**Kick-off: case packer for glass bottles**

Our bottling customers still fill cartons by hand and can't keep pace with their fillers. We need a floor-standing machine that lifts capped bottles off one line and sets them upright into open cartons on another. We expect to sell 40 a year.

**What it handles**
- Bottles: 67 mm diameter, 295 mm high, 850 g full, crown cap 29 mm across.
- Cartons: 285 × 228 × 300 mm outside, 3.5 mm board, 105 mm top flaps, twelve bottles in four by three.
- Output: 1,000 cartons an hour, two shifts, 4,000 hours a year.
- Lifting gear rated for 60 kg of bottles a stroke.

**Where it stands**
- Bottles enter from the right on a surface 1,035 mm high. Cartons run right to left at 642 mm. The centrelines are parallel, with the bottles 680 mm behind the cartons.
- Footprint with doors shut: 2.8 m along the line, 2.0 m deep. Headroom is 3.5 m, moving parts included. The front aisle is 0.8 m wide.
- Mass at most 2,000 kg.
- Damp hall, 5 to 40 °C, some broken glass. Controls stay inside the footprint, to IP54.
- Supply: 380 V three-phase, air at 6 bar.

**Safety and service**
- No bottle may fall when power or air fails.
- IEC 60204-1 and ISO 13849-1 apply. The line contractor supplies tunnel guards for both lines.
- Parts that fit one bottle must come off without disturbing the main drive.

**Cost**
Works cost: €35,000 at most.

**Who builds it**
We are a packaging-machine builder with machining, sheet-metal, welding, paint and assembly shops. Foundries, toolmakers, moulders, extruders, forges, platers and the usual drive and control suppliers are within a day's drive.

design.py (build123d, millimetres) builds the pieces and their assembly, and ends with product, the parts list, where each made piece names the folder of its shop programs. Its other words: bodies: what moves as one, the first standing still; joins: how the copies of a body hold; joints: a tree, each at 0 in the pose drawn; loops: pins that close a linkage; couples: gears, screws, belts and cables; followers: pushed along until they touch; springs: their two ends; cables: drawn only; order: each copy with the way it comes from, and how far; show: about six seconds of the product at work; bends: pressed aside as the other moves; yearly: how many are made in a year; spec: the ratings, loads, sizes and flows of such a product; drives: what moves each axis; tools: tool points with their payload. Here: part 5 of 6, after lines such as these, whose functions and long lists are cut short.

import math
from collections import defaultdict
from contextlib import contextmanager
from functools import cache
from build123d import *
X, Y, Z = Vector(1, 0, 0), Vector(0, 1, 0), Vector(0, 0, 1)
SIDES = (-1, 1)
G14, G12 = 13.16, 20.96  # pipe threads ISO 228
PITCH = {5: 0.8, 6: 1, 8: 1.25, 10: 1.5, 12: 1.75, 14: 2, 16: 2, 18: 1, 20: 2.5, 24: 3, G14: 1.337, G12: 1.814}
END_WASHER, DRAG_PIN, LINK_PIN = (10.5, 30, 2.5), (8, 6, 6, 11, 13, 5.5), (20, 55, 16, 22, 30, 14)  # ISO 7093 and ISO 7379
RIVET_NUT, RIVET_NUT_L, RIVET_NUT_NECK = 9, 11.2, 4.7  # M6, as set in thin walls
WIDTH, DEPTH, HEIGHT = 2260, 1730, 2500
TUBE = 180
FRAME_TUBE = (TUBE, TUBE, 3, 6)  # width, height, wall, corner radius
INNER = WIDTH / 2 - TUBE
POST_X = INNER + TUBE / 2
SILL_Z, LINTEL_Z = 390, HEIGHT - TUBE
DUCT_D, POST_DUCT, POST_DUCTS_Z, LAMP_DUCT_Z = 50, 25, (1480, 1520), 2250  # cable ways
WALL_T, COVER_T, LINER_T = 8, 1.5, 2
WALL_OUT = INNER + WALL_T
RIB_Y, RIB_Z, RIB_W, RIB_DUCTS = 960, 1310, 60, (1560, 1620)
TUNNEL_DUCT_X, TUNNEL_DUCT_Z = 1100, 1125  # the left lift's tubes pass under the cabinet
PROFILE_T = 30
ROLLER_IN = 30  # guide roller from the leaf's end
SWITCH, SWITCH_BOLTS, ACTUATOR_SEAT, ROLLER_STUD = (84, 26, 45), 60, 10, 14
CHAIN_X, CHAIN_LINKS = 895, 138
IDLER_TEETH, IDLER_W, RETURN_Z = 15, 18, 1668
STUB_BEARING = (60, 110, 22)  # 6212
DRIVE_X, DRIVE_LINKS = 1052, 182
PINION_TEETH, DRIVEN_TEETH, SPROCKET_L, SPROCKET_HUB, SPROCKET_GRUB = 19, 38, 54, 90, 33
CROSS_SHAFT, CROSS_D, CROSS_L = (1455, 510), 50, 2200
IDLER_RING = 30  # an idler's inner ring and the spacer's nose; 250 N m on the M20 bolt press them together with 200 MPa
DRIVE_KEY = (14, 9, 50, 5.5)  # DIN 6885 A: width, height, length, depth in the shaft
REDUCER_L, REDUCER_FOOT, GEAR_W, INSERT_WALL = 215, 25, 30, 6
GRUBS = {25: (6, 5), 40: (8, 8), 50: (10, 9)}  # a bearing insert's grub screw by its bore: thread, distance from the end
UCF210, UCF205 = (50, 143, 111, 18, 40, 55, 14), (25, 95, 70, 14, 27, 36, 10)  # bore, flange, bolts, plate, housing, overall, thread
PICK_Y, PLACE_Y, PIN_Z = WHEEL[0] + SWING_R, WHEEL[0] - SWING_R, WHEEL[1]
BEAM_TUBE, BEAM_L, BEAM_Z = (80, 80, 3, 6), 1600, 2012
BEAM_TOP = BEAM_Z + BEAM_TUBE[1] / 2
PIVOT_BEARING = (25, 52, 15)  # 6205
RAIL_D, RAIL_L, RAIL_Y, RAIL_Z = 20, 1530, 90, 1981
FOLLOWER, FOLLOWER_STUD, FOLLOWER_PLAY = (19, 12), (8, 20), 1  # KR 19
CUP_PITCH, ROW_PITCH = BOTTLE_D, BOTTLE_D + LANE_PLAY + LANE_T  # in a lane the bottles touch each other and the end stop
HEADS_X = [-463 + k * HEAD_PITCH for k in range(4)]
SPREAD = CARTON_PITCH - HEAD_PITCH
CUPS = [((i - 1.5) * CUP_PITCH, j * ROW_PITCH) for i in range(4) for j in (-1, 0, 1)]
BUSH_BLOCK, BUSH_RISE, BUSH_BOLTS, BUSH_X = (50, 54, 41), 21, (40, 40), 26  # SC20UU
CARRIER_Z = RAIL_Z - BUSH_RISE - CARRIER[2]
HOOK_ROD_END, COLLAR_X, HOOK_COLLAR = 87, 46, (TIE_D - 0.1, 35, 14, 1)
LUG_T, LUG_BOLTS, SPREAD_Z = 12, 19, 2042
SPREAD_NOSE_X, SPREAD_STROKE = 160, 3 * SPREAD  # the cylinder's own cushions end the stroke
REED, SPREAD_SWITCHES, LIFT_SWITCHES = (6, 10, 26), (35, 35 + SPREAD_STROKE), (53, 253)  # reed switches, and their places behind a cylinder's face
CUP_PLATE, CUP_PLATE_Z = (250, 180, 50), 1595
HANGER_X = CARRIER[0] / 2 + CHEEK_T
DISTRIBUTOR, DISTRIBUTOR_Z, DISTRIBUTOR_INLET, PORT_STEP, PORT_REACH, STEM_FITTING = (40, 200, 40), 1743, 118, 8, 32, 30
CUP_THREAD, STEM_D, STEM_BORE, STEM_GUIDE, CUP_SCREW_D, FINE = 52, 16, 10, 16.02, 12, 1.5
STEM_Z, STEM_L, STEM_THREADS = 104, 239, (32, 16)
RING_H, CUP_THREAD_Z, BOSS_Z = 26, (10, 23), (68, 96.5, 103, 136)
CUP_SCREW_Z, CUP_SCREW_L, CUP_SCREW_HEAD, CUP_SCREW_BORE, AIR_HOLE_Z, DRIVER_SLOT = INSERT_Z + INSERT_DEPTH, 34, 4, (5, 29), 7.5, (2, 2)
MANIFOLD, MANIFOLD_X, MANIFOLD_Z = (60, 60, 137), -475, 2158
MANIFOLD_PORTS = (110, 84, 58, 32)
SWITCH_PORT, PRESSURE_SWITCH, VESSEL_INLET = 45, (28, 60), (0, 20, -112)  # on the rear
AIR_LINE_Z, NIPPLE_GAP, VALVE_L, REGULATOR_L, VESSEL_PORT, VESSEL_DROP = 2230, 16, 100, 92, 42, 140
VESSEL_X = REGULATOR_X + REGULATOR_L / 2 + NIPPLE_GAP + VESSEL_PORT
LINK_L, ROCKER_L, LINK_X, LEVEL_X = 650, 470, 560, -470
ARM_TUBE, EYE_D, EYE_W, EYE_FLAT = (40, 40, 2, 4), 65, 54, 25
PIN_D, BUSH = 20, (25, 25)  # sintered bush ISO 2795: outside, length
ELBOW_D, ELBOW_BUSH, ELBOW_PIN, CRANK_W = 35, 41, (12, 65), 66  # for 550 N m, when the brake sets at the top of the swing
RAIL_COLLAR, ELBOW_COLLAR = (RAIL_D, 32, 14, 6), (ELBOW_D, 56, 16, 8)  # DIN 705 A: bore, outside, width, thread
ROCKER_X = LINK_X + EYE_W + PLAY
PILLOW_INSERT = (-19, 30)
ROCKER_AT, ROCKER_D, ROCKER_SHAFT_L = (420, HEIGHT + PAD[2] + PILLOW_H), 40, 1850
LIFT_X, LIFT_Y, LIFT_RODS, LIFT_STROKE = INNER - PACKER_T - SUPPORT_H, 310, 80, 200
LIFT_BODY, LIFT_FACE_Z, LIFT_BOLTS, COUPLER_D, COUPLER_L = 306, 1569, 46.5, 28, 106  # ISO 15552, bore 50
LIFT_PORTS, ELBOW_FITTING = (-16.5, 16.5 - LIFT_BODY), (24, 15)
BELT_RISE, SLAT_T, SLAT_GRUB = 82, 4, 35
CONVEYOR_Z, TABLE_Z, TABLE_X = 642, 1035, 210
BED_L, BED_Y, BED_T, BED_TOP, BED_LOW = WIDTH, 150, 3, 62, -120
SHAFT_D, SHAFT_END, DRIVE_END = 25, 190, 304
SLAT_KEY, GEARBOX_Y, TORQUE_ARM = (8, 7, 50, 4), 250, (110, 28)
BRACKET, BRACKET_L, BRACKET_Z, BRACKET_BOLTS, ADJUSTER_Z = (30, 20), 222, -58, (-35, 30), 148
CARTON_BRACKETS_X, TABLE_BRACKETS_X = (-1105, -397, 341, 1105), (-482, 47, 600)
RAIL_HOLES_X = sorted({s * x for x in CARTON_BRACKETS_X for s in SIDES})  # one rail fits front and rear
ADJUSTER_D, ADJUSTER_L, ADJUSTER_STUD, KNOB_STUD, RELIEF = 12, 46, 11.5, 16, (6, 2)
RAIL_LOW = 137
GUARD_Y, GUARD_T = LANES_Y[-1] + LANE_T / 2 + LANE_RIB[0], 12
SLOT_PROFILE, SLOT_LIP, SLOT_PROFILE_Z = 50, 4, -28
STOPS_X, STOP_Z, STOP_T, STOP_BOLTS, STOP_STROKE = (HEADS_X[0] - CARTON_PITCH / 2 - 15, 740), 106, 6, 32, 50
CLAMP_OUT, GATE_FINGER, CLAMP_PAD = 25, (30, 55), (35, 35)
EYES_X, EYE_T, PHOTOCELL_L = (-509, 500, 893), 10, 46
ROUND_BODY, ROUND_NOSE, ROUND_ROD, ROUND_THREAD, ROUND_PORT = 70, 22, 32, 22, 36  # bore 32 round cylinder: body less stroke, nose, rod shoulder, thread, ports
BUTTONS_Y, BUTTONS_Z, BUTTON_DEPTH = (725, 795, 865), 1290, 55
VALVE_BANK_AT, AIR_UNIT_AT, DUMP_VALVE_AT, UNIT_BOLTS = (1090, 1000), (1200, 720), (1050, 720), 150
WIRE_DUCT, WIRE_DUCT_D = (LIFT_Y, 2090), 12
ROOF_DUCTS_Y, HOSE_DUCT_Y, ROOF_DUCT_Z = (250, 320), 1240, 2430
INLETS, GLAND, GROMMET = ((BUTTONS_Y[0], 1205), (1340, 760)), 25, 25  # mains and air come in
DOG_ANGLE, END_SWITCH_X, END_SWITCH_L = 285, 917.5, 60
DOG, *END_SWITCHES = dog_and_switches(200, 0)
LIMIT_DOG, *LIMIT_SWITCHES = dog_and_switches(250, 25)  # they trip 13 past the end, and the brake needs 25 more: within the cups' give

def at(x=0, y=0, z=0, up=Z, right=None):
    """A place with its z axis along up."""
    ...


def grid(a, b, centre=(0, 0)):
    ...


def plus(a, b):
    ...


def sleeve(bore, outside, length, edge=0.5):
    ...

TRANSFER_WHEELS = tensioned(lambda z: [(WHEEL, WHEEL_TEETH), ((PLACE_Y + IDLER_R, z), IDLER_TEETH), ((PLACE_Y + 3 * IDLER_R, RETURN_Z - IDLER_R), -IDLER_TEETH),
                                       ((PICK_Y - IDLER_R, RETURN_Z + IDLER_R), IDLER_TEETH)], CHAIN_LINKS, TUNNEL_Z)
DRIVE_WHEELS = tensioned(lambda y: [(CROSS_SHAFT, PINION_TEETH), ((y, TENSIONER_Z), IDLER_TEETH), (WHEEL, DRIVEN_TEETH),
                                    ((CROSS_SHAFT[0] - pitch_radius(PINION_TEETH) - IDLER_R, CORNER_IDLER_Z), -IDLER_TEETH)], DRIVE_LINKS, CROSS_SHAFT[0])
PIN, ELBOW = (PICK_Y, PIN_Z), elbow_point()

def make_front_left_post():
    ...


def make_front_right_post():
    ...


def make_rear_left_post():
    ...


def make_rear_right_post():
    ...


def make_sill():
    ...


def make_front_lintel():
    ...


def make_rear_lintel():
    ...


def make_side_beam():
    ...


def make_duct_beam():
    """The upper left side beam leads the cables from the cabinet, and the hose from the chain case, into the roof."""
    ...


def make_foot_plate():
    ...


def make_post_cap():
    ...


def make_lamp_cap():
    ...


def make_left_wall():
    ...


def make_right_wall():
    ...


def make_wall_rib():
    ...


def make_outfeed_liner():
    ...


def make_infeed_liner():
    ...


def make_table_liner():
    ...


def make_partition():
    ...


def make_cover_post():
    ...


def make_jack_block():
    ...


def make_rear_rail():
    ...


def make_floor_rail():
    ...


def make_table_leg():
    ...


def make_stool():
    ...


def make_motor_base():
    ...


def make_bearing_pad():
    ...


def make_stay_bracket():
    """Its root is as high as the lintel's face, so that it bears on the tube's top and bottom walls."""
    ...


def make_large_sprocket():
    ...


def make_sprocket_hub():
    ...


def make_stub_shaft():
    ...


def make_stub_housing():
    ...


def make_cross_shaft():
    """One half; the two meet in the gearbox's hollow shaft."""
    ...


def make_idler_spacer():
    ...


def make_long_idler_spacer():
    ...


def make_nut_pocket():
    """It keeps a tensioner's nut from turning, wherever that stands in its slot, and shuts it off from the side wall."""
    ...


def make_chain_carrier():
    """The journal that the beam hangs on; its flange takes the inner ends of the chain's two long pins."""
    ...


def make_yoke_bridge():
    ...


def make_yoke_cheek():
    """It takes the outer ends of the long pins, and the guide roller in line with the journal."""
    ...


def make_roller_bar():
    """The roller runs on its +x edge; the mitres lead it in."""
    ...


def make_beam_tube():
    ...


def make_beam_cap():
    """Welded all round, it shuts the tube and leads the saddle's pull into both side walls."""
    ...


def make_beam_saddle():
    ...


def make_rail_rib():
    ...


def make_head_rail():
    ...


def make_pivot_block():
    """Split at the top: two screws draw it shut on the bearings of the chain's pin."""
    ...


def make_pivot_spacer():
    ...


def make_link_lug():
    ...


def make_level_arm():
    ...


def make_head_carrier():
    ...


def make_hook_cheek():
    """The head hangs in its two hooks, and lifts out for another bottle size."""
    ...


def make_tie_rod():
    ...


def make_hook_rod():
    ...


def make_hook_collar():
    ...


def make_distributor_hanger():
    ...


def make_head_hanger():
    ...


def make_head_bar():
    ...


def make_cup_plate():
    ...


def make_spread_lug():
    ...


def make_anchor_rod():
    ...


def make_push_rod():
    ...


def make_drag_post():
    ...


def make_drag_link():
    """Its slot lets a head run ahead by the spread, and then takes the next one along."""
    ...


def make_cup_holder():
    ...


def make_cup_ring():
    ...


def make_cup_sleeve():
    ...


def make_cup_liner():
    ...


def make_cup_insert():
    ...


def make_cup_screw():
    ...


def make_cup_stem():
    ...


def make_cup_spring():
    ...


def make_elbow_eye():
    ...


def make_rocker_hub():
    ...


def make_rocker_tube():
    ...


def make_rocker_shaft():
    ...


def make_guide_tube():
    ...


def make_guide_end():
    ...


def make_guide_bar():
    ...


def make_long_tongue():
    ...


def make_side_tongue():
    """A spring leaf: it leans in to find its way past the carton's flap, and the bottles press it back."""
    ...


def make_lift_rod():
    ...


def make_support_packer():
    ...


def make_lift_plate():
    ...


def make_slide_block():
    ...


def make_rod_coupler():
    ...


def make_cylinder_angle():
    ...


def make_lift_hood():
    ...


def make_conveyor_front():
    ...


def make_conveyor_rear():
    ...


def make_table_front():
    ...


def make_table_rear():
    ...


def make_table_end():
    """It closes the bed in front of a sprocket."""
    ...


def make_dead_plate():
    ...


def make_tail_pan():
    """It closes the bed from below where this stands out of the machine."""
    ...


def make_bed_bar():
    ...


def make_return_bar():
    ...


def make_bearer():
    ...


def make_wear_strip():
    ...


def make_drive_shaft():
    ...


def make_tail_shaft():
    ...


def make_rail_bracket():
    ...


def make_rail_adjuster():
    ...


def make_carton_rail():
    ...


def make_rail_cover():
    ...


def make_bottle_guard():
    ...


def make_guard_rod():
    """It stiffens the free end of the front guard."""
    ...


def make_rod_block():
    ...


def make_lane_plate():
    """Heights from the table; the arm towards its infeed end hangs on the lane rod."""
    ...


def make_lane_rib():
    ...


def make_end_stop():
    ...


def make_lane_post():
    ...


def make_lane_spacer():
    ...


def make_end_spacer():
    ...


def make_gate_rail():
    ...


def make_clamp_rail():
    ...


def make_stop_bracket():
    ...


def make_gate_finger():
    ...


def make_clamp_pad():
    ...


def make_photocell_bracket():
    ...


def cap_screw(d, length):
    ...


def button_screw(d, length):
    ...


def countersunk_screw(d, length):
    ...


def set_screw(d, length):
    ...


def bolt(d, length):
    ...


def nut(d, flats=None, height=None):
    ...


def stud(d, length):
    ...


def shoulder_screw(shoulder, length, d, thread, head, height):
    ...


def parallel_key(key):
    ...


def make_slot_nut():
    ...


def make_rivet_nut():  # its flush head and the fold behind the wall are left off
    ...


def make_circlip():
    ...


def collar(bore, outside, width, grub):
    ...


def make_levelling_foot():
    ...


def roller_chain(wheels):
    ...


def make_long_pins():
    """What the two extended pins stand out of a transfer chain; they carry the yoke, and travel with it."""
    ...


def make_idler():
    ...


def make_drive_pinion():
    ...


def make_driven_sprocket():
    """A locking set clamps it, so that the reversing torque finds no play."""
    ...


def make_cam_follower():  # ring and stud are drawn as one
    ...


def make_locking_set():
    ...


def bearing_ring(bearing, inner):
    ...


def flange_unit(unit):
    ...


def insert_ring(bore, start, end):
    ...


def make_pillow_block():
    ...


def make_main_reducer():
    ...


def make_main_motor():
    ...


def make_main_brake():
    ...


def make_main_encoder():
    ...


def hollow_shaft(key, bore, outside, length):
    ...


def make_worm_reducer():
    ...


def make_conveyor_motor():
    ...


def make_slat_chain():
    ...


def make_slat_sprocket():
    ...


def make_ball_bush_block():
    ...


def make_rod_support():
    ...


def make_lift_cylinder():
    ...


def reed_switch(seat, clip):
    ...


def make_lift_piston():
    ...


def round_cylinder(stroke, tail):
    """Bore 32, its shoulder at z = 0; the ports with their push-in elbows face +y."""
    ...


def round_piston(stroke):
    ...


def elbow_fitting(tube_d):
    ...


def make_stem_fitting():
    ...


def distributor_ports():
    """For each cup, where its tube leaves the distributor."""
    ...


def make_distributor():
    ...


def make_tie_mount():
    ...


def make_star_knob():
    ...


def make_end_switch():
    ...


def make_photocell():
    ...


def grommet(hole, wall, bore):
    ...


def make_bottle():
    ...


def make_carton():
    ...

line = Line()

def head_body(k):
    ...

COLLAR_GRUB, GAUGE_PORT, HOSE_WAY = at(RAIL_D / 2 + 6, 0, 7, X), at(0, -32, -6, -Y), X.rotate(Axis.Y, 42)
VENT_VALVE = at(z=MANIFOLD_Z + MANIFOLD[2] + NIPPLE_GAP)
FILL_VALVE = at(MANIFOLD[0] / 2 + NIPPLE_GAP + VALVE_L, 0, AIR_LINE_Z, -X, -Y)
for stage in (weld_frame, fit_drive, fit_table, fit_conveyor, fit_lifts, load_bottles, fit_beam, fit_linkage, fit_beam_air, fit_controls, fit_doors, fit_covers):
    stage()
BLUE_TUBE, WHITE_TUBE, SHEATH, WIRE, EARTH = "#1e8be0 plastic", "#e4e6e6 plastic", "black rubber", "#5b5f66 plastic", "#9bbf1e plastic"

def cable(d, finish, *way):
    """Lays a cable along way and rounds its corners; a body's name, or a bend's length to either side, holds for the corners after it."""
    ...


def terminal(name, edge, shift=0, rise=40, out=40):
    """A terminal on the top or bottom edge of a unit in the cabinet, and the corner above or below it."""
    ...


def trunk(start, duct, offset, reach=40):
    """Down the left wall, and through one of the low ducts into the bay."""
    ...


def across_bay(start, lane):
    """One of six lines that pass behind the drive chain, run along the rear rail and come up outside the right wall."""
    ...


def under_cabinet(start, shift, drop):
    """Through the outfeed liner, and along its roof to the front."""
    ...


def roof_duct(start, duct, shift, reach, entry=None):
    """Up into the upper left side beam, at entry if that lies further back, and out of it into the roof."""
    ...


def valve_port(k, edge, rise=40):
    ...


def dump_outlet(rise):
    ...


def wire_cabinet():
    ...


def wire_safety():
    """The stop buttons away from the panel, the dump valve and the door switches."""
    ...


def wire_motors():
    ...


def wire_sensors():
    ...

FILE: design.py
def pipe_frame():
    x, (y, z), bank = -WALL_OUT - 50, AIR_UNIT_AT, Vector(-WALL_OUT - 10, *plus(VALVE_BANK_AT, (UNIT_BOLTS / 2 + 10, 0)))
    cable(12, BLUE_TUBE, (-WIDTH / 2 - 30, *INLETS[1]), (x, *INLETS[1]), (x, y + 62, z))
    cable(12, BLUE_TUBE, (x, y - 62, z), (x, DUMP_VALVE_AT[0] + 35, z))
    cable(12, BLUE_TUBE, *dump_outlet(38), bank + (0, 45, -150), bank + Y * 45, bank)
    z, low = CONVEYOR_Z - BELT_RISE + STOP_Z, SILL_Z + 5
    for k, stop in enumerate(STOPS_X):
        for j, back in enumerate((10, ROUND_BODY + STOP_STROKE - 10)):
            y, lane, start = PLACE_Y - BED_Y - SLOT_PROFILE - STOP_T - back, 10 * (2 * k + j), valve_port(k, -1, 28 + 20 * j)
            cable(6, BLUE_TUBE, *trunk([*start, (start[1].X, 994 + 10 * k, start[1].Z)], 0, (2 + 9 * k, -4 - 9 * j), 60 + lane), 110, (60 + lane - INNER, 840, low), (60 + lane - INNER, 540 + lane, low),
                  (stop + 130, 540 + lane, low), (stop + 100, y, low - 10 + 20 * k), (stop - 90, y, low + 40 + 110 * k), (stop - 130 + 40 * k, y, z), (stop - ROUND_PORT, y, z))
    for s in SIDES:
        for j, (finish, port, duct) in enumerate(zip((BLUE_TUBE, WHITE_TUBE), LIFT_PORTS, POST_DUCTS_Z)):
            x, rib_x, rib_z, shift = s * (LIFT_X - 32.5 - ELBOW_FITTING[1]), WALL_OUT + RIB_W / 2, RIB_DUCTS[j], 4.5 - 9 * j
            if s < 0:
                feed = [*under_cabinet(valve_port(2, 1, 44 + 10 * j), shift, -2.5), *((shift - POST_X, y, TUNNEL_DUCT_Z) for y in (TUBE + 50, TUBE / 2))]
            else:
                way = across_bay(valve_port(2, 1, 24 + 10 * j), j)
                feed = [*way, (rib_x, way[-1].Y, duct + 35), (rib_x, RIB_Y + 200, duct + 35), (rib_x, RIB_Y + 120, rib_z), (rib_x, RIB_Y - 60, rib_z), (POST_X, RIB_Y - 200, rib_z), (POST_X, TUBE + 60, duct)]
            cable(8, finish, *feed, (s * POST_X + shift, TUBE / 2, duct), 50, (s * (INNER - 50), TUBE / 2, duct), 70, (x - 25 * s * j, LIFT_Y - 40, duct - 45),
                  (x - 40 * s * j, LIFT_Y, LIFT_FACE_Z - 45 + 160 * j), (x, LIFT_Y, LIFT_FACE_Z - port - ELBOW_FITTING[0]))


def beside(x, start, end, share, off):
    """A point beside an arm of the linkage, on its outer side."""
    run = Vector(*end) - Vector(*start)
    point = Vector(*start) + run * share + Z.cross(run).normalized() * off
    return x, point.X, point.Y


def pipe_beam():
    vessel = Vector(MANIFOLD_X + VESSEL_X, PICK_Y, AIR_LINE_Z)
    air = [*dump_outlet(62), (-WALL_OUT - 40, HOSE_DUCT_Y, 850), *((-WALL_OUT - 10, HOSE_DUCT_Y, z) for z in (1000, LINTEL_Z - 200))]
    inlet, junction = vessel + VESSEL_INLET + (-ELBOW_FITTING[0], ELBOW_FITTING[1], 0), vessel + (44, 18, -50)
    for d, start, k, end in ((12, roof_duct(air, 1, 4, 110, HOSE_DUCT_Y), -1, [inlet + (-70, 75, 0), inlet - X * 70, inlet]),
                             (8, roof_duct(terminal("Terminals", 1, -20), 1, -6, 110), 1, [junction + Y * 92, junction])):
        shift, off = 8 * k, ARM_TUBE[0] / 2 + 7
        cable(d, SHEATH, *start, 80, (110 - INNER, 260 - shift, HEIGHT + 35), (shift - ROCKER_X - 50, 260 - shift, HEIGHT + 35),
              "rockers", *(beside(shift - ROCKER_X - out, ROCKER_AT, ELBOW, *place) for out, *place in ((50, -0.04, 42), (35, 0.12, 35), (0, 0.3, off), (0, 0.75, off), (0, 1, 45), (0, 1.25, 33))),
              "left link", *(beside(shift - LINK_X, ELBOW, PIN, *place) for place in ((0.1, 100), (0.25, off), (0.85, off))),
              "beam", (shift - LINK_X, PICK_Y + 170 + shift, BEAM_TOP), (-790, PICK_Y + 170 + shift, BEAM_Z - 30), (-740, PICK_Y + 170 + shift, BEAM_Z - 180), (-570, PICK_Y + 150 + shift, BEAM_Z),
              (end[0].X, PICK_Y + 150 + shift, BEAM_Z), *end)
    switch = Vector(MANIFOLD_X, PICK_Y + MANIFOLD[1] / 2 + PRESSURE_SWITCH[1], MANIFOLD_Z + SWITCH_PORT)
    cable(4, SHEATH, "beam", switch, switch + Y * 25, junction + (0, 97, 22), junction + Z * 22)
    for valve in (FILL_VALVE, VENT_VALVE):
        plug = [(at(MANIFOLD_X, PICK_Y) * valve * Pos(57, 0, VALVE_L / 2 - 48 - out)).position for out in (0, 14)]
        over = [plug[1] + Z * 50] * (valve is FILL_VALVE)
        cable(4, SHEATH, "beam", *plug, *over, (MANIFOLD_X + 130, PICK_Y + 50, AIR_LINE_Z + 50), vessel + (44, 60, 10 * len(over)), vessel + (44, 18, 10 * len(over)))
    for z, x in ((-10, SPREAD_NOSE_X - 10), (-40, SPREAD_NOSE_X - ROUND_BODY - SPREAD_STROKE + 10)):
        port = Vector(x, PICK_Y - RAIL_Y, SPREAD_Z + ROUND_PORT)
        cable(6, BLUE_TUBE, "beam", 60, vessel + (44, -28, z), vessel + (44, -70, z), vessel + (70, -80, z / 2 - 110), port + Z * 45, port)
    for k, back in enumerate(SPREAD_SWITCHES):
        x, y, z = SPREAD_NOSE_X - back, PICK_Y - RAIL_Y + 21, SPREAD_Z + REED[1] / 2
        cable(3, WIRE, "beam", (x, y, z), (x, y, BEAM_TOP + 12), (x, PICK_Y - 6 * k, BEAM_TOP + 4), (vessel.X + 44, PICK_Y - 6 * k, BEAM_TOP + 4), vessel + (44, -6 * k, -70))
    cable(6, BLUE_TUBE, "beam", 35, *(vessel + p for p in ((-4, 0, 52), (-4, 0, 70), (-14, 0, 132), (56, 0, 132), (46, 0, 70), (46, 0, 52))))
    for k, (x, z) in enumerate(zip(HEADS_X, MANIFOLD_PORTS[::-1])):
        elbow = Vector(MANIFOLD_X, PICK_Y - MANIFOLD[1] / 2 - ELBOW_FITTING[1], MANIFOLD_Z + z) + HOSE_WAY * ELBOW_FITTING[0]
        crossing, rear = -275 + 22 * k, PICK_Y + DISTRIBUTOR_INLET + 75
        cable(12, BLUE_TUBE, "beam", 90, elbow, elbow + HOSE_WAY * (45 + 20 * k), (crossing, PICK_Y - 45, BEAM_TOP + 14), (crossing + 5 * k, rear - 60, BEAM_TOP + 14),
              head_body(k), (x, rear, CARRIER_Z - 40), (x, rear, DISTRIBUTOR_Z), (x, PICK_Y + DISTRIBUTOR_INLET, DISTRIBUTOR_Z))
        for (dx, dy), (px, py) in zip(CUPS, distributor_ports()):
            port, stem = Vector(x + px, PICK_Y + py, DISTRIBUTOR_Z), Vector(x + dx, PICK_Y + dy, CUP_PLATE_Z + CUP_PLATE[2] + STEM_FITTING)
            out, far = X * math.copysign(1, dx), abs(dx) > CUP_PITCH
            bow = [port + out * 25, port + out * 110 + Z * 25] if far else [port + out * 52, port + out * 40 - Z * 48]
            cable(8, BLUE_TUBE, head_body(k), 50, port, *bow, stem + Z * 22, stem)


for stage in (wire_cabinet, wire_safety, wire_motors, wire_sensors, pipe_frame, pipe_beam):
    stage()


# ---------------------------------------------------------------- the list of pieces

def thread(d, start, end, male=False, pitch=None):
    return {"male": male, "d": d, "pitch": pitch or PITCH[d], "from": list(start), "to": list(end)}


def axial(d, z0, z1, male=False, pitch=None):
    return thread(d, (0, 0, z0), (0, 0, z1), male, pitch)


def made(material, finish, *names):
    return {name: {"folder": name.lower().replace(" ", "_"), "material": material, "finish": finish} for name in names}


def bought(what, material, finish, grams, *threads, **more):
    return {"bought": what, "material": material, "finish": finish, "grams": grams, **({"threads": list(threads)} if threads else {}), **more}


def grub_thread(bore, end):
    d, back = GRUBS[bore]
    return thread(d, (0, bore / 2 + INSERT_WALL, end - back), (0, bore / 2, end - back))


STEEL, STAINLESS, ALUMINIUM, EXTRUDED, ACETAL = "mild steel S235", "stainless steel 304", "aluminium 6061-T6", "aluminium 6063-T6", "acetal (POM)"
BEIGE, GREY, BRUSHED, ANODISED, RED, BLACK = "#d3cabb paint", "#85857c paint", "stainless steel", "anodised aluminium", "#d8262a plastic", "black plastic"
STANDARDS = {"Screw": "ISO4762", "Bolt": "ISO4017", "Button screw": "ISO7380", "Countersunk": "ISO10642", "Set screw": "ISO4026", "Stud": "ROD", "Nut": "ISO4032"}
MAIN_DRIVE = "helical-bevel gear motor 380 V 3 kW, 60:1, hollow shaft 50, with 40 N m spring brake and encoder"
TRANSFER_CHAIN = f"roller chain 16B-1, {CHAIN_LINKS} pitches, with two pins extended to both sides"
IDLER = "idler sprocket 16B-1, 15 teeth, with sealed ball bearing, bore 20"
LIFT_CYLINDER = "ISO 15552 air cylinder 50 x 200, for reed switches, 1178 N at 6 bar"
STOP_CYLINDER, SPREAD_CYLINDER = (f"round air cylinder 32 x {stroke}, magnetic piston, adjustable end cushions, 483 N at 6 bar" for stroke in (STOP_STROKE, SPREAD_STROKE))
VALVE, REGULATOR, GAUGE = "2/2 solenoid valve G1/2, brass, direct acting, normally closed, 24 V 15 W", "pressure regulating valve G1/2, 2 bar", "pressure gauge 50, 4 bar, back entry G1/4"
VESSEL, LAMP, HINGE = "air receiver 0.25 l G1/2 with 5/2 solenoid valve 24 V 2 W", "tower lamp 24 V 3 W, three tiers, folding base", "profile hinge 68 x 58"
PISTON_THREAD, NOSE_THREAD = axial(10, ROUND_ROD, ROUND_ROD + ROUND_THREAD, True), axial(ROUND_NOSE, 0, 20, True, FINE)
NIPPLE_THREADS = [axial(G12, s * NIPPLE_GAP / 2, s * (NIPPLE_GAP / 2 + 12), True) for s in SIDES]

PIECES = {
    **made(STEEL, BEIGE, "Front left post", "Front right post", "Rear left post", "Rear right post", "Side beam", "Duct beam", "Sill", "Front lintel", "Rear lintel", "Foot plate", "Post cap",
           "Lamp cap", "Rear rail", "Floor rail", "Motor base", "Bearing pad", "Stay bracket", "Left cover", "Right cover", "Cabinet hatch", "Air hatch", "Chain hatch"),
    **made(STEEL, GREY, "Left wall", "Right wall", "Wall rib", "Outfeed liner", "Infeed liner", "Table liner", "Partition", "Cover post", "Jack block", "Rear panel", "Table leg", "Stool"),
    **made("steel C45", "grey steel", "Large sprocket", "Stub shaft", "Cross shaft", "Chain carrier"),
    **made("steel C45", "zinc steel", "Sprocket hub", "Idler spacer", "Long idler spacer", "Nut pocket"),
    **made(STEEL, "zinc steel", "Stub housing", "Yoke bridge", "Yoke cheek", "Roller bar"),
    **made("hardened shaft steel", "chrome", "Head rail", "Lift rod"),
    **made("steel C45", "chrome", "Elbow shaft"),
    **made(STAINLESS, BRUSHED, "Beam tube", "Beam cap", "Beam saddle", "Rail rib", "Link lug", "Level arm", "Pivot spacer", "Manifold", "Manifold stand", "Stand foot", "Hook cheek", "Tie rod",
           "Hook rod", "Head hanger", "Anchor rod", "Push rod", "Drag link", "Cup stem", "Cup screw", "Cup spring", "Arm eye", "Rocker hub", "Link tube", "Rocker tube", "Rocker shaft", "Elbow eye",
           "Level crank", "Stay crank", "Guide tube", "Guide end", "Guide bar", "Long tongue", "Side tongue", "Rod coupler", "Lift hood", "Conveyor front", "Conveyor rear",
           "Table front", "Table rear", "Bed bar", "Return bar", "Bearer", "Drive shaft", "Tail shaft", "Rail bracket", "Rail adjuster", "Lane plate", "End stop", "Lane post",
           "Lane spacer", "End spacer", "Drag post", "Lane rib", "Guard rod", "Rod block", "Table end", "Dead plate", "Tail pan"),
    **made(ALUMINIUM, ANODISED, "Pivot block", "Head carrier", "Spread lug", "Distributor hanger", "Cup insert", "Lift plate", "Slide block", "Cylinder angle", "Bottle guard",
           "Stop bracket", "Photocell bracket", "Support packer"),
    **made(EXTRUDED, ANODISED, "Hinge stile", "Handle stile", "Fold stile", "Meeting stile", "Rear hinge stile", "Rear handle stile", "Outer door rail", "Inner door rail",
           "Rear door rail", "Door track", "Head bar", "Carton rail", "Gate rail", "Clamp rail"),
    **made("acrylic", "clear", "Outer pane", "Inner pane", "Rear pane"),
    **made(ACETAL, RED, "Cup holder", "Cup ring", "Cup sleeve", "Cup plate"),
    **made(ACETAL, "#e8e4cc plastic", "Hook collar", "Gate finger", "Clamp pad"),
    **made("HDPE", "#1fae6c plastic", "Rail cover", "Wear strip"),
    **made("rubber NR", "black rubber", "Cup liner"),
    **{name: {"bought": f"{STANDARDS[kind]} M{size}"} for name in line.places for kind, _, size in [name.rpartition(" M")] if kind in STANDARDS},
    "Levelling foot": bought("levelling foot M24 x 130, base 130, 2000 kg", "steel", "grey steel", 1700, axial(24, 34, 150, True)),
    "Main reducer": bought(MAIN_DRIVE, "cast iron", "#56606a paint", 56000),
    "Main motor": bought(MAIN_DRIVE, "aluminium", "#56606a paint", 26000),
    "Main brake": bought(MAIN_DRIVE, "steel", "#3c434a paint", 6000),
    "Main encoder": bought(MAIN_DRIVE, "aluminium", BLACK, 500),
    "Main output": bought(MAIN_DRIVE, "steel", "steel", 3100),
    "Key 14x50": bought("parallel key DIN 6885 A 14 x 9 x 50", "steel C45", "steel", 46),
    "Key 8x50": bought("parallel key DIN 6885 A 8 x 7 x 50", "stainless steel", "steel", 21),
    "Flange unit 50": bought("flanged bearing unit UCF210", "cast iron", "#2c343c paint", 1800),
    "Flange insert 50": bought("flanged bearing unit UCF210", "bearing steel 100Cr6", "steel", 420, grub_thread(CROSS_D, UCF210[5])),
    "Flange unit 25": bought("flanged bearing unit UCF205", "cast iron", "#2c343c paint", 700),
    "Flange insert 25": bought("flanged bearing unit UCF205", "bearing steel 100Cr6", "steel", 130, grub_thread(SHAFT_D, UCF205[5])),
    "Pillow block": bought("pillow block bearing UCP208", "cast iron", BEIGE, 1600),
    "Pillow insert": bought("pillow block bearing UCP208", "bearing steel 100Cr6", "steel", 330, grub_thread(ROCKER_D, PILLOW_INSERT[1])),
    "Stub bearing outer": bought("ball bearing 6212-2RS, 60 x 110 x 22", "bearing steel 100Cr6", "steel", 520),
    "Stub bearing inner": bought("ball bearing 6212-2RS, 60 x 110 x 22", "bearing steel 100Cr6", "steel", 270),
    "Pivot bearing outer": bought("ball bearing 6205-2RS, 25 x 52 x 15", "bearing steel 100Cr6", "steel", 85),
    "Pivot bearing inner": bought("ball bearing 6205-2RS, 25 x 52 x 15", "bearing steel 100Cr6", "steel", 45),
    "Circlip": bought("internal circlip DIN 472 110 x 4", "spring steel", "blackened steel", 65),
    "Locking set": bought("keyless locking assembly (cone clamp) 55 x 85, 2600 N m", "steel", "blackened steel", 800),
    "Driven sprocket": bought("sprocket 16B-1, 38 teeth, hub 130, bored for a locking assembly 55 x 85", "steel C45", "steel", 11200),
    "Drive pinion": bought("sprocket 16B-1, 19 teeth, bore 50, keyway 14", "steel C45", "steel", 3300, thread(10, (0, SPROCKET_HUB / 2, SPROCKET_GRUB), (0, CROSS_D / 2, SPROCKET_GRUB))),
    "Idler": bought(IDLER, "steel C45", "grey steel", 1200),
    "Idler bearing": bought(IDLER, "bearing steel 100Cr6", "steel", 55),
    "Drive chain": bought(f"roller chain 16B-1, {DRIVE_LINKS} pitches", "steel", "grey steel", 12500),
    "Transfer chain": bought(TRANSFER_CHAIN, "steel", "steel", 9500),
    "Long pins": bought(TRANSFER_CHAIN, "steel", "steel", 14),
    "Cam follower": bought("cam follower KR 19 PP, stud M8", "bearing steel 100Cr6", "steel", 32, axial(FOLLOWER_STUD[0], 0, -FOLLOWER_STUD[1], True)),
    "End washer": bought("large washer ISO 7093 M10", "stainless steel", "steel", 12),
    "Slat sprocket": bought("slat chain sprocket, series 821, bore 25, keyway 8", "PA6", BLACK, 900, thread(8, (0, 25, SLAT_GRUB), (0, SHAFT_D / 2, SLAT_GRUB))),
    "Table chain": bought("slat-top chain 821 K1000, 254 wide, 120 pitches, low friction", ACETAL, "#27337f plastic", 13500),
    "Conveyor chain": bought("slat-top chain 821 K1000, 254 wide, 120 pitches", ACETAL, "#3d7059 plastic", 13500),
    **{f"{name} {part}": bought(f"worm gear motor size 63, 380 V {rating}, hollow shaft 25, torque arm", material, "#56606a paint", grams)
       for name, rating in (("Table", "0.55 kW, 50:1"), ("Conveyor", "0.75 kW, 30:1")) for part, material, grams in (("reducer", "aluminium", 6000), ("motor", "aluminium", 9000), ("output", "steel", 650))},
    "Slot nut": bought("slot nut M8, slot 8", "steel", "zinc steel", 14, axial(8, 3, -5)),
    "Star knob": bought("star knob 50, M8 x 16", "PA6", BLACK, 35, axial(8, 0, -KNOB_STUD, True)),
    "Photocell": bought("photocell M18 x 1, 24 V, PNP", "PBT", BLACK, 30, axial(18, -12, 32, True)),
    "End switch": bought("inductive proximity switch M18 x 1, 24 V, PNP, flush, range 5", "brass", "nickel", 55, axial(18, 0, END_SWITCH_L, True)),
    "Limit switch": bought("inductive safety switch M18 x 1, 24 V, two channels, flush, range 5", "brass", "nickel", 55, axial(18, 0, END_SWITCH_L, True)),
    "Tie mount": bought("self-adhesive cable tie mount 20 x 20", "PA6", "white plastic", 1),
    "Stop cylinder": bought(STOP_CYLINDER, "aluminium", ANODISED, 260, NOSE_THREAD),
    "Stop piston": bought(STOP_CYLINDER, "chromed steel C45", "chrome", 150, PISTON_THREAD),
    "Spread cylinder": bought(SPREAD_CYLINDER, "aluminium", ANODISED, 280, axial(10, -ROUND_BODY - SPREAD_STROKE, -ROUND_BODY - SPREAD_STROKE - ROUND_THREAD, True)),
    "Spread piston": bought(SPREAD_CYLINDER, "chromed steel C45", "chrome", 160, PISTON_THREAD),
    "Nose nut": bought("panel nut M22 x 1.5", "steel", "zinc steel", 21, axial(ROUND_NOSE, 0, 7, pitch=FINE)),
    "Lift cylinder": bought(LIFT_CYLINDER, "aluminium", ANODISED, 1435, *(thread(8, (x, y, -LIFT_BODY), (x, y, 16 - LIFT_BODY)) for x, y in grid(LIFT_BOLTS, LIFT_BOLTS)),
                            *(thread(G14, (0, 32.5, z), (0, 22.5, z)) for z in LIFT_PORTS)),
    "Lift piston": bought(LIFT_CYLINDER, "chromed steel C45", "chrome", 865, axial(16, 37, 69, True, FINE)),
    "Rod nut": {"bought": "ISO4035 M16x1.5"},
    "Rod support": bought("shaft support clamp SK20", "aluminium", ANODISED, 75),
    "Bush": bought("sintered bronze bush 20 x 25 x 25", "sintered bronze", "bronze", 30),
    "Ball bush block": bought("housed linear ball bush SC20UU", "aluminium", ANODISED, 250, *(thread(6, (x, y, 0), (x, y, 12)) for x, y in grid(*BUSH_BOLTS))),
    "Shaft collar": bought("shaft collar DIN 705 A 20", "stainless steel", "steel", 52, thread(6, (16, 0, 7), (RAIL_D / 2, 0, 7))),
    "Elbow collar": bought("shaft collar DIN 705 A 35", "stainless steel", "steel", 180, thread(8, (28, 0, 8), (ELBOW_D / 2, 0, 8))),
    "Elbow bush": bought("sintered bronze bush 35 x 41 x 25", "sintered bronze", "bronze", 60),
    "Washer": {"bought": "ISO7089 M14"},
    "Rivet nut": bought("flush-head rivet nut M6 for hole 9, as set", "zinc steel", "zinc steel", 3.4, axial(6, -RIVET_NUT_NECK, -RIVET_NUT_L)),
    "Sensor nut": bought("lock nut M18 x 1", "brass", "nickel", 8, axial(18, 0, 4)),
    "Cable gland": bought("cable gland M25 x 1.5, cable 9 to 17 mm, nylon, IP68", "PA6", BLACK, 20, axial(GLAND, 0, -9, True, FINE)),
    "Gland nut": bought("lock nut M25 x 1.5", "PA6", BLACK, 3, axial(GLAND, 0, 6, pitch=FINE)),
    "Lift switch": bought(LIFT_CYLINDER, "PA6", BLACK, 5),
    "Spread switch": bought("reed switch 24 V on a snap-on clip for a barrel of 35", "PA6", "#8a8d90 plastic", 6),
    "Drag pin": bought("shoulder screw 8 x 6, M6", "stainless steel", "steel", 10, axial(6, -DRAG_PIN[1], -DRAG_PIN[1] - DRAG_PIN[3], True)),
    "Link pin": bought("shoulder screw ISO 7379 20 x 55, M16, hardened and ground", "alloy steel", "steel", 240, axial(16, -LINK_PIN[1], -LINK_PIN[1] - LINK_PIN[3], True)),
    "Spring pin": bought("spring pin ISO 8752 12 x 65", "spring steel", "steel", 37),
    "Elbow fitting": bought("push-in elbow G1/4, tube 8", "brass", "nickel", 30, axial(G14, 0, -8, True)),
    "Hose elbow": bought("push-in elbow G1/4, tube 12", "brass", "nickel", 30, axial(G14, 0, -8, True)),
    "Stem fitting": bought("push-in fitting, tube 8, female M16 x 1.5", "brass", "nickel", 40, axial(STEM_D, 0, 15, pitch=FINE)),
    "Distributor": bought("push-in manifold, one tube 12 to twelve tubes 8", "aluminium", ANODISED, 700),
    "Nipple": bought("hexagon nipple G1/2", "stainless steel", "steel", 70, *NIPPLE_THREADS),
    "Check valve": bought("in-line non-return valve G1/2, male at both ends", "stainless steel", "steel", 70, *NIPPLE_THREADS),
    "Pressure switch": bought("pressure switch G1/4, 24 V, PNP, set to 1.6 bar", "PBT", BLACK, 70, axial(G14, 0, -9, True)),
    "Valve body": bought(VALVE, "brass", "brass", 600, axial(G12, 0, 14), axial(G12, VALVE_L, VALVE_L - 14)),
    "Vent coil": bought(VALVE, "PBT", BLACK, 220),
    "Fill coil": bought(VALVE, "PBT", "#1c2260 plastic", 220),
    "Silencer": bought("sintered silencer G1/2", "sintered bronze", "bronze", 55, axial(G12, 0, -12, True)),

    "Regulator": bought(REGULATOR, "aluminium", "#c9c8b6 paint", 400, *(thread(G12, (s * REGULATOR_L / 2, 0, 0), (s * (REGULATOR_L / 2 - 14), 0, 0)) for s in SIDES),
                        thread(G14, (0, -32, -6), (0, -22, -6))),
    "Regulator bonnet": bought(REGULATOR, "PBT", BLACK, 160),
    "Gauge case": bought(GAUGE, "steel", "black paint", 80, axial(G14, 0, -9, True)),
    "Gauge dial": bought(GAUGE, "acrylic", "white plastic", 10),
    "Air vessel": bought(VESSEL, "aluminium", ANODISED, 520, thread(G12, (-VESSEL_PORT, 0, 0), (14 - VESSEL_PORT, 0, 0)), thread(G14, VESSEL_INLET, Vector(VESSEL_INLET) - Y * 10)),
    "Spread valve": bought(VESSEL, "aluminium", BLACK, 210),
    "Corner cleat": bought("crimping corner cleat 27 x 16, tapped M6", "aluminium", "aluminium", 130, thread(6, *((ROLLER_IN, PROFILE_T / 2, z) for z in (4, ROLLER_STUD + 4))),
                           thread(6, *((x, PROFILE_T / 2, ROLLER_IN) for x in (4, ROLLER_STUD + 4)))),
    **{f"{kind} gasket": bought(f"glazing gasket for 5 mm panes, {metres} m", "rubber EPDM", "black rubber", round(55 * metres)) for kind, metres in (("Outer", 4.4), ("Inner", 4.6), ("Rear", 4))},
    **{f"{kind} slot cover": bought(f"slot cover strip 11, {metres} m", "TPE", "black rubber", round(40 * metres)) for kind, metres in (("Outer", 4.5), ("Inner", 4.7), ("Rear", 4.2))},
    "Handle": bought("bridge handle, 170 between screws", "aluminium", "chrome", 180),
    "Hinge leaf": bought(HINGE, "zinc", ANODISED, 110),
    "Hinge flap": bought(HINGE, "zinc", ANODISED, 75),
    "Guide roller": bought("door guide roller 20, M6", ACETAL, "white plastic", 10, axial(6, 0, -ROLLER_STUD, True)),
    "Door switch": bought("coded non-contact safety switch 24 V, two channels, with 50 N holding magnet and door stop", "PBT", "#8a8d90 plastic", 140),
    "Door actuator": bought("coded target with the keeper of a holding magnet", "PBT", "#8a8d90 plastic", 110),
    "DIN rail": bought("DIN rail 35 x 7.5, 440 long", "steel", "zinc steel", 150),
    **{name: bought(what, "PC V0", finish, grams) for name, what, finish, grams in (
        ("Main inverter", "vector inverter 380 V 4 kW 9.5 A, with heat sink and fan, encoder input, brake output, safe torque off", "#30343a plastic", 2000),
        ("Table inverter", "inverter 380 V 0.75 kW 2.3 A, with heat sink and fan", "#30343a plastic", 1000),
        ("Conveyor inverter", "inverter 380 V 1.1 kW 3 A, with heat sink and fan", "#30343a plastic", 1000),
        ("Braking resistor", "braking resistor 100 ohm in a ventilated case with thermal switch", ANODISED, 700),
        ("Breakers", "circuit breakers, three-pole 16 A and 6 A", "white plastic", 700),
        ("Contactors", "two contactors in series 400 V 18 A with mirror contacts, and the brake's relay, coils 24 V", "#8a8d90 plastic", 900),
        ("Safety relay", "safety relay 24 V, three two-channel circuits, four safe outputs, manual reset", "yellow plastic", 320),
        ("Power supply", "power supply 380 V to 24 V 5 A", ANODISED, 700),
        ("PLC", "PLC 24 V, 24 inputs, 16 outputs", "#55595e plastic", 600),
        ("Terminals", "terminal strip with earth terminals and 1 A fuse terminals, three tiers, 96 ways", "#8a8d90 plastic", 450))},
    "Valve bank": bought("bank of three 5/2 solenoid valves 24 V 2 W, with pilot check valves, throttles and a 1.5 bar regulator for the clamp", "aluminium", ANODISED, 1100),
    "Air service unit": bought("air filter, regulator and mist separator G1/2, 6 bar, with lockable shut-off valve", "aluminium", "#c9c8b6 paint", 1400),
    "Dump valve": bought("two-channel safety exhaust valve G1/2 with soft start and silencer, 24 V 2 x 2 W", "aluminium", ANODISED, 1100),
    "Touch screen": bought("touch screen 7 inch 24 V 8 W, with spring catches", "PC-ABS", BLACK, 600),
    "Isolator": bought("main switch 400 V 25 A, three poles", "PA6", "yellow plastic", 150, axial(22, 0, -BUTTON_DEPTH, True, FINE)),
    "Reset button": bought("push button 22, 24 V", "PA6", "blue plastic", 50, axial(22, 0, -BUTTON_DEPTH, True, FINE)),
    "Stop button": bought("emergency stop button 22, two opening contacts", "PA6", "red plastic", 80, axial(22, 0, -BUTTON_DEPTH, True, FINE)),
    "Grommet": bought("grommet 25 for tube 12", "rubber CR", "black rubber", 6),
    "Wall grommet": bought("edge grommet 50", "rubber CR", "black rubber", 8),
    "Post grommet": bought("edge grommet 25", "rubber CR", "black rubber", 2),
    "Liner grommet": bought("edge grommet 25 for a wall of 2", "rubber CR", "black rubber", 2),
    "Wire grommet": bought("edge grommet 12", "rubber CR", "black rubber", 1.5),
    "Entry plate": bought("snap-in membrane cable entry plate, IP54", "TPE", "#8a8d90 plastic", 160),
    "Cabinet seal": bought("self-adhesive foam sealing strip 10 x 5, 3.8 m", "foam EPDM", "black rubber", 28),
    "Hatch gasket": bought("foam sealing strip 28 x 3, 2.8 m", "foam EPDM", "black rubber", 35),
    "Earth lug": bought("earth ring terminal M6, with toothed lock washer", "copper", "tin", 3),
    "Cabinet fan": bought("filter fan 24 V 12 W, 180 m3/h, IP54, snap-in", "ABS", "#c9c8b6 plastic", 700),
    "Cabinet filter": bought("inlet filter for a cut-out of 177, IP54, snap-in", "ABS", "#c9c8b6 plastic", 300),
    "Lamp base": bought(LAMP, "ABS", "white plastic", 180),
    "Green light": bought(LAMP, "PC", "#14857f plastic", 60),
    "Amber light": bought(LAMP, "PC", "#e39a1c plastic", 60),
    "Red light": bought(LAMP, "PC", "#c4231e plastic", 60),
    "Bottle": bought("filled glass bottle 0.5 l, crown finish", "glass", "#1f7a48 plastic", 850, prop=True),
    "Carton": bought("carton for twelve bottles", "card", "#b8946a paint", 280, prop=True),
}
for name, planned in {
    "Cup stem": [axial(STEM_D, 0, STEM_THREADS[0], True, FINE), axial(STEM_D, STEM_L, STEM_L - STEM_THREADS[1], True, FINE)],
    "Cup holder": [axial(CUP_SCREW_D, *BOSS_Z[:2], pitch=FINE), axial(STEM_D, *BOSS_Z[2:], pitch=FINE), axial(CUP_THREAD, *CUP_THREAD_Z, True, FINE)],
    "Cup ring": [axial(CUP_THREAD, *CUP_THREAD_Z, pitch=FINE)],
    "Cup screw": [axial(CUP_SCREW_D, CUP_SCREW_L, AIR_HOLE_Z, True, FINE)],
    "Hook rod": [axial(10, s * HOOK_ROD_END, s * (HANGER_X + 1), True) for s in SIDES],
    "Rod coupler": [axial(16, COUPLER_L, COUPLER_L - 30, pitch=FINE), axial(12, 0, 22)],
    "Rail adjuster": [axial(8, -ADJUSTER_STUD, -RELIEF[1], True)],
    "Carton rail": [thread(8, (0, ADJUSTER_Z - RAIL_LOW, x), (12, ADJUSTER_Z - RAIL_LOW, x)) for x in RAIL_HOLES_X],
    "Left wall": [thread(18, (*point, 0), (*point, WALL_T)) for point in END_SWITCHES + LIMIT_SWITCHES],
    "Photocell bracket": [thread(18, (0, STOP_Z, 0), (0, STOP_Z, EYE_T))],
    "Bottle guard": [thread(8, (x, ADJUSTER_Z, 0), (x, ADJUSTER_Z, GUARD_T)) for x in TABLE_BRACKETS_X],
}.items():
    PIECES[name]["threads"] = planned
PIECES["Side tongue"]["flexible"] = True


def pose(seconds, swing, descent, in_cups, spread, guide, stops, run):
    """One step of the packing cycle."""
    return {"seconds": seconds, "move": {"transfer.turn": swing, "transfer.slide": descent, **{f"bottles {k}": in_cups for k in range(1, 5)}, "spread": 3 * SPREAD * spread,
                                         "guide lift": LIFT_STROKE * guide, "carton gate": -STOP_STROKE * stops, "carton clamp": -CLAMP_OUT * stops, "table": 168 * run, "conveyor": 280 * run}}


def copies(piece, shape):
    return [place * shape for place in line.places[piece]]


if __name__ == "__main__":
    assembly = Compound(children=[
        *copies("Front left post", make_front_left_post()),  # Front left post
        *copies("Foot plate", make_foot_plate()),  # Foot plate
        *copies("Lamp cap", make_lamp_cap()),  # Lamp cap
        *copies("Side beam", make_side_beam()),  # Side beam
        *copies("Duct beam", make_duct_beam()),  # Duct beam
        *copies("Rear left post", make_rear_left_post()),  # Rear left post
        *copies("Post cap", make_post_cap()),  # Post cap
        *copies("Left wall", make_left_wall()),  # Left wall
        *copies("Outfeed liner", make_outfeed_liner()),  # Outfeed liner
        *copies("Partition", make_partition()),  # Partition
        *copies("Cover post", make_cover_post()),  # Cover post
        *copies("Jack block", make_jack_block()),  # Jack block
        *copies("Wall rib", make_wall_rib()),  # Wall rib
        *copies("Sill", make_sill()),  # Sill
        *copies("Front lintel", make_front_lintel()),  # Front lintel
        *copies("Rear lintel", make_rear_lintel()),  # Rear lintel
        *copies("Rear rail", make_rear_rail()),  # Rear rail
        *copies("Floor rail", make_floor_rail()),  # Floor rail
        *copies("Front right post", make_front_right_post()),  # Front right post
        *copies("Rear right post", make_rear_right_post()),  # Rear right post
        *copies("Right wall", make_right_wall()),  # Right wall
        *copies("Infeed liner", make_infeed_liner()),  # Infeed liner
        *copies("Table liner", make_table_liner()),  # Table liner
        *copies("Motor base", make_motor_base()),  # Motor base
        *copies("Stay bracket", make_stay_bracket()),  # Stay bracket
        *copies("Bearing pad", make_bearing_pad()),  # Bearing pad
        *copies("Table leg", make_table_leg()),  # Table leg
        *copies("Stool", make_stool()),  # Stool
        *copies("Rivet nut", make_rivet_nut()),  # Rivet nut
        *copies("Wall grommet", grommet(DUCT_D, WALL_T, DUCT_D - 4)),  # Wall grommet
        *copies("Post grommet", grommet(POST_DUCT, FRAME_TUBE[2], POST_DUCT - 4)),  # Post grommet
        *copies("Wire grommet", grommet(WIRE_DUCT_D, WALL_T, WIRE_DUCT_D - 4)),  # Wire grommet
        *copies("Liner grommet", grommet(POST_DUCT, LINER_T, POST_DUCT - 4)),  # Liner grommet
        *copies("Levelling foot", make_levelling_foot()),  # Levelling foot
        *copies("Nut M24", nut(24)),  # Nut M24
        *copies("Main reducer", make_main_reducer()),  # Main reducer
        *copies("Main motor", make_main_motor()),  # Main motor
        *copies("Main brake", make_main_brake()),  # Main brake
        *copies("Main encoder", make_main_encoder()),  # Main encoder
        *copies("Main output", hollow_shaft(DRIVE_KEY, CROSS_D, 70, 210)),  # Main output
        *copies("Bolt M16x45", bolt(16, 45)),  # Bolt M16x45
        *copies("End switch", make_end_switch()),  # End switch
        *copies("Limit switch", make_end_switch()),  # Limit switch
        *copies("Sensor nut", nut(18, 24, 4)),  # Sensor nut
        *copies("Roller bar", make_roller_bar()),  # Roller bar
        *copies("Countersunk M6x20", countersunk_screw(6, 20)),  # Countersunk M6x20
        *copies("Cross shaft", make_cross_shaft()),  # Cross shaft
        *copies("Key 14x50", parallel_key(DRIVE_KEY)),  # Key 14x50
        *copies("Flange unit 50", flange_unit(UCF210)),  # Flange unit 50
        *copies("Flange insert 50", insert_ring(CROSS_D, 3, UCF210[5])),  # Flange insert 50
        *copies("Bolt M14x40", bolt(14, 40)),  # Bolt M14x40
        *copies("Nut M14", nut(14)),  # Nut M14
        *copies("Stub housing", make_stub_housing()),  # Stub housing
        *copies("Stub shaft", make_stub_shaft()),  # Stub shaft
        *copies("Stub bearing outer", bearing_ring(STUB_BEARING, False)),  # Stub bearing outer
        *copies("Stub bearing inner", bearing_ring(STUB_BEARING, True)),  # Stub bearing inner
        *copies("Circlip", make_circlip()),  # Circlip
        *copies("Screw M12x25", cap_screw(12, 25)),  # Screw M12x25
        *copies("Sprocket hub", make_sprocket_hub()),  # Sprocket hub
        *copies("Large sprocket", make_large_sprocket()),  # Large sprocket
        *copies("Bolt M12x30", bolt(12, 30)),  # Bolt M12x30
        *copies("Screw M12x16", cap_screw(12, 16)),  # Screw M12x16
        *copies("Locking set", make_locking_set()),  # Locking set
        *copies("Driven sprocket", make_driven_sprocket()),  # Driven sprocket
        *copies("Set screw M10x10", set_screw(10, 10)),  # Set screw M10x10
        *copies("Drive pinion", make_drive_pinion()),  # Drive pinion
        *copies("Set screw M10x20", set_screw(10, 20)),  # Set screw M10x20
        *copies("Idler spacer", make_idler_spacer()),  # Idler spacer
        *copies("Idler bearing", sleeve(20.1, IDLER_RING, IDLER_W)),  # Idler bearing
        *copies("Idler", make_idler()),  # Idler
        *copies("Bolt M20x100", bolt(20, 100)),  # Bolt M20x100
        *copies("Nut M20", nut(20)),  # Nut M20
        *copies("Long idler spacer", make_long_idler_spacer()),  # Long idler spacer
        *copies("Bolt M20x140", bolt(20, 140)),  # Bolt M20x140
        *copies("Nut pocket", make_nut_pocket()),  # Nut pocket
        *copies("Bolt M10x90", bolt(10, 90)),  # Bolt M10x90
        *copies("Nut M10", nut(10)),  # Nut M10
        *copies("Drive chain", roller_chain(DRIVE_WHEELS)),  # Drive chain
        *copies("Table front", make_table_front()),  # Table front
        *copies("Bed bar", make_bed_bar()),  # Bed bar
        *copies("Return bar", make_return_bar()),  # Return bar
        *copies("Table rear", make_table_rear()),  # Table rear
        *copies("Bearer", make_bearer()),  # Bearer
        *copies("Wear strip", make_wear_strip()),  # Wear strip
        *copies("Countersunk M6x35", countersunk_screw(6, 35)),  # Countersunk M6x35
        *copies("Table end", make_table_end()),  # Table end
        *copies("Bolt M6x16", bolt(6, 16)),  # Bolt M6x16
        *copies("Rail bracket", make_rail_bracket()),  # Rail bracket
        *copies("Bolt M8x35", bolt(8, 35)),  # Bolt M8x35
        *copies("Nut M8", nut(8)),  # Nut M8
        *copies("Bottle guard", make_bottle_guard()),  # Bottle guard
        *copies("Rail adjuster", make_rail_adjuster()),  # Rail adjuster
        *copies("Rod block", make_rod_block()),  # Rod block
        *copies("Guard rod", make_guard_rod()),  # Guard rod
        *copies("Screw M6x30", cap_screw(6, 30)),  # Screw M6x30
        *copies("End stop", make_end_stop()),  # End stop
        *copies("Lane plate", make_lane_plate()),  # Lane plate
        *copies("Lane rib", make_lane_rib()),  # Lane rib
        *copies("Bolt M8x20", bolt(8, 20)),  # Bolt M8x20
        *copies("Lane post", make_lane_post()),  # Lane post
        *copies("End spacer", make_end_spacer()),  # End spacer
        *copies("Lane spacer", make_lane_spacer()),  # Lane spacer
        *copies("Stud M12x350", stud(12, 350)),  # Stud M12x350
        *copies("Nut M12", nut(12)),  # Nut M12
        *copies("Screw M8x40", cap_screw(8, 40)),  # Screw M8x40
        *copies("Star knob", make_star_knob()),  # Star knob
        *copies("Slat sprocket", make_slat_sprocket()),  # Slat sprocket
        *copies("Tail shaft", make_tail_shaft()),  # Tail shaft
        *copies("Key 8x50", parallel_key(SLAT_KEY)),  # Key 8x50
        *copies("Flange unit 25", flange_unit(UCF205)),  # Flange unit 25
        *copies("Flange insert 25", insert_ring(SHAFT_D, 2, UCF205[5])),  # Flange insert 25
        *copies("Bolt M10x30", bolt(10, 30)),  # Bolt M10x30
        *copies("Set screw M6x6", set_screw(6, 6)),  # Set screw M6x6
        *copies("Set screw M8x12", set_screw(8, 12)),  # Set screw M8x12
        *copies("Drive shaft", make_drive_shaft()),  # Drive shaft
        *copies("Table reducer", make_worm_reducer()),  # Table reducer
        *copies("Table motor", make_conveyor_motor()),  # Table motor
        *copies("Table output", hollow_shaft(SLAT_KEY, SHAFT_D, 40, 2 * (DRIVE_END - GEARBOX_Y))),  # Table output
        *copies("Bolt M10x70", bolt(10, 70)),  # Bolt M10x70
        *copies("End washer", sleeve(*END_WASHER, 0)),  # End washer
        *copies("Bolt M10x20", bolt(10, 20)),  # Bolt M10x20
        *copies("Table chain", make_slat_chain()),  # Table chain
        *copies("Dead plate", make_dead_plate()),  # Dead plate
        *copies("Tail pan", make_tail_pan()),  # Tail pan
        *copies("Photocell", make_photocell()),  # Photocell
        *copies("Conveyor front", make_conveyor_front()),  # Conveyor front
        *copies("Conveyor rear", make_conveyor_rear()),  # Conveyor rear
        *copies("Gate rail", make_gate_rail()),  # Gate rail
        *copies("Slot nut", make_slot_nut()),  # Slot nut
        *copies("Clamp rail", make_clamp_rail()),  # Clamp rail
        *copies("Bolt M8x12", bolt(8, 12)),  # Bolt M8x12
        *copies("Carton rail", make_carton_rail()),  # Carton rail
        *copies("Rail cover", make_rail_cover()),  # Rail cover
        *copies("Countersunk M5x16", countersunk_screw(5, 16)),  # Countersunk M5x16
        *copies("Conveyor reducer", make_worm_reducer()),  # Conveyor reducer
        *copies("Conveyor motor", make_conveyor_motor()),  # Conveyor motor
        *copies("Conveyor output", hollow_shaft(SLAT_KEY, SHAFT_D, 40, 2 * (DRIVE_END - GEARBOX_Y))),  # Conveyor output
        *copies("Conveyor chain", make_slat_chain()),  # Conveyor chain
        *copies("Tie mount", make_tie_mount()),  # Tie mount
        *copies("Bolt M8x40", bolt(8, 40)),  # Bolt M8x40
        *copies("Stop bracket", make_stop_bracket()),  # Stop bracket
        *copies("Stop cylinder", round_cylinder(STOP_STROKE, False)),  # Stop cylinder
        *copies("Stop piston", round_piston(STOP_STROKE)),  # Stop piston
        *copies("Nose nut", nut(ROUND_NOSE, 30, 7)),  # Nose nut
        *copies("Gate finger", make_gate_finger()),  # Gate finger
        *copies("Screw M8x16", cap_screw(8, 16)),  # Screw M8x16
        *copies("Clamp pad", make_clamp_pad()),  # Clamp pad
        *copies("Photocell bracket", make_photocell_bracket()),  # Photocell bracket
        *copies("Screw M8x20", cap_screw(8, 20)),  # Screw M8x20
        *copies("Support packer", make_support_packer()),  # Support packer
        *copies("Lift plate", make_lift_plate()),  # Lift plate
        *copies("Slide block", make_slide_block()),  # Slide block
        *copies("Bush", sleeve(PIN_D + 0.05, BUSH[0] + 0.05, BUSH[1])),  # Bush
        *copies("Screw M6x25", cap_screw(6, 25)),  # Screw M6x25
        *copies("Rod coupler", make_rod_coupler()),  # Rod coupler
        *copies("Lift cylinder", make_lift_cylinder()),  # Lift cylinder
        *copies("Lift piston", make_lift_piston()),  # Lift piston
        *copies("Lift switch", reed_switch(31, False)),  # Lift switch
        *copies("Rod nut", nut(16, height=8)),  # Rod nut
        *copies("Elbow fitting", elbow_fitting(8)),  # Elbow fitting
        *copies("Cylinder angle", make_cylinder_angle()),  # Cylinder angle
        *copies("Lift rod", make_lift_rod()),  # Lift rod
        *copies("Rod support", make_rod_support()),  # Rod support
        *copies("Screw M6x40", cap_screw(6, 40)),  # Screw M6x40
        *copies("Lift hood", make_lift_hood()),  # Lift hood
        *copies("Button screw M5x10", button_screw(5, 10)),  # Button screw M5x10
        *copies("Guide tube", make_guide_tube()),  # Guide tube
        *copies("Guide end", make_guide_end()),  # Guide end
        *copies("Guide bar", make_guide_bar()),  # Guide bar
        *copies("Long tongue", make_long_tongue()),  # Long tongue
        *copies("Side tongue", make_side_tongue()),  # Side tongue
        *copies("Button screw M5x20", button_screw(5, 20)),  # Button screw M5x20
        *copies("Nut M5", nut(5)),  # Nut M5
        *copies("Stud M12x250", stud(12, 250)),  # Stud M12x250
        *copies("Carton", make_carton()),  # Carton
        *copies("Bottle", make_bottle()),  # Bottle
        *copies("Beam tube", make_beam_tube()),  # Beam tube
        *copies("Rail rib", make_rail_rib()),  # Rail rib
        *copies("Beam cap", make_beam_cap()),  # Beam cap
        *copies("Beam saddle", make_beam_saddle()),  # Beam saddle
        *copies("Link lug", make_link_lug()),  # Link lug
        *copies("Level arm", make_level_arm()),  # Level arm
        *copies("Pivot block", make_pivot_block()),  # Pivot block
        *copies("Chain carrier", make_chain_carrier()),  # Chain carrier
        *copies("Long pins", make_long_pins()),  # Long pins
        *copies("Yoke bridge", make_yoke_bridge()),  # Yoke bridge
        *copies("Yoke cheek", make_yoke_cheek()),  # Yoke cheek
        *copies("Countersunk M6x60", countersunk_screw(6, 60)),  # Countersunk M6x60
        *copies("Cam follower", make_cam_follower()),  # Cam follower
        *copies("Pivot bearing outer", bearing_ring(PIVOT_BEARING, False)),  # Pivot bearing outer
        *copies("Pivot bearing inner", bearing_ring(PIVOT_BEARING, True)),  # Pivot bearing inner
        *copies("Pivot spacer", make_pivot_spacer()),  # Pivot spacer
        *copies("Screw M8x70", cap_screw(8, 70)),  # Screw M8x70
        *copies("Screw M10x25", cap_screw(10, 25)),  # Screw M10x25
        *copies("Head carrier", make_head_carrier()),  # Head carrier
        *copies("Ball bush block", make_ball_bush_block()),  # Ball bush block
        *copies("Screw M6x20", cap_screw(6, 20)),  # Screw M6x20
        *copies("Spread lug", make_spread_lug()),  # Spread lug
        *copies("Drag post", make_drag_post()),  # Drag post
        *copies("Screw M8x25", cap_screw(8, 25)),  # Screw M8x25
        *copies("Hook cheek", make_hook_cheek()),  # Hook cheek
        *copies("Screw M6x16", cap_screw(6, 16)),  # Screw M6x16
        *copies("Tie rod", make_tie_rod()),  # Tie rod
        *copies("Bolt M8x16", bolt(8, 16)),  # Bolt M8x16
        *copies("Shaft collar", collar(*RAIL_COLLAR)),  # Shaft collar
        *copies("Head rail", make_head_rail()),  # Head rail
        *copies("Drag link", make_drag_link()),  # Drag link
        *copies("Drag pin", shoulder_screw(*DRAG_PIN)),  # Drag pin
        *copies("Spread cylinder", round_cylinder(SPREAD_STROKE, True)),  # Spread cylinder
        *copies("Spread piston", round_piston(SPREAD_STROKE)),  # Spread piston
        *copies("Spread switch", reed_switch(17.5, True)),  # Spread switch
        *copies("Anchor rod", make_anchor_rod()),  # Anchor rod
        *copies("Push rod", make_push_rod()),  # Push rod
        *copies("Cup plate", make_cup_plate()),  # Cup plate
        *copies("Head bar", make_head_bar()),  # Head bar
        *copies("Cup stem", make_cup_stem()),  # Cup stem
        *copies("Stem fitting", make_stem_fitting()),  # Stem fitting
        *copies("Cup spring", make_cup_spring()),  # Cup spring
        *copies("Cup sleeve", make_cup_sleeve()),  # Cup sleeve
        *copies("Cup holder", make_cup_holder()),  # Cup holder
        *copies("Cup liner", make_cup_liner()),  # Cup liner
        *copies("Cup insert", make_cup_insert()),  # Cup insert
        *copies("Cup screw", make_cup_screw()),  # Cup screw
        *copies("Cup ring", make_cup_ring()),  # Cup ring
        *copies("Head hanger", make_head_hanger()),  # Head hanger
        *copies("Hook rod", make_hook_rod()),  # Hook rod
        *copies("Distributor hanger", make_distributor_hanger()),  # Distributor hanger
        *copies("Hook collar", make_hook_collar()),  # Hook collar
        *copies("Distributor", make_distributor()),  # Distributor
        *copies("Screw M6x50", cap_screw(6, 50)),  # Screw M6x50
        *copies("Transfer chain", roller_chain(TRANSFER_WHEELS)),  # Transfer chain
        *copies("Rocker shaft", make_rocker_shaft()),  # Rocker shaft
        *copies("Rocker tube", make_rocker_tube()),  # Rocker tube
        *copies("Rocker hub", make_rocker_hub()),  # Rocker hub
        *copies("Elbow eye", make_elbow_eye()),  # Elbow eye
        *copies("Elbow bush", sleeve(ELBOW_D + 0.06, ELBOW_BUSH + 0.06, BUSH[1])),  # Elbow bush
        *copies("Pillow block", make_pillow_block()),  # Pillow block
        *copies("Pillow insert", insert_ring(ROCKER_D, *PILLOW_INSERT)),  # Pillow insert
        *copies("Set screw M8x8", set_screw(8, 8)),  # Set screw M8x8
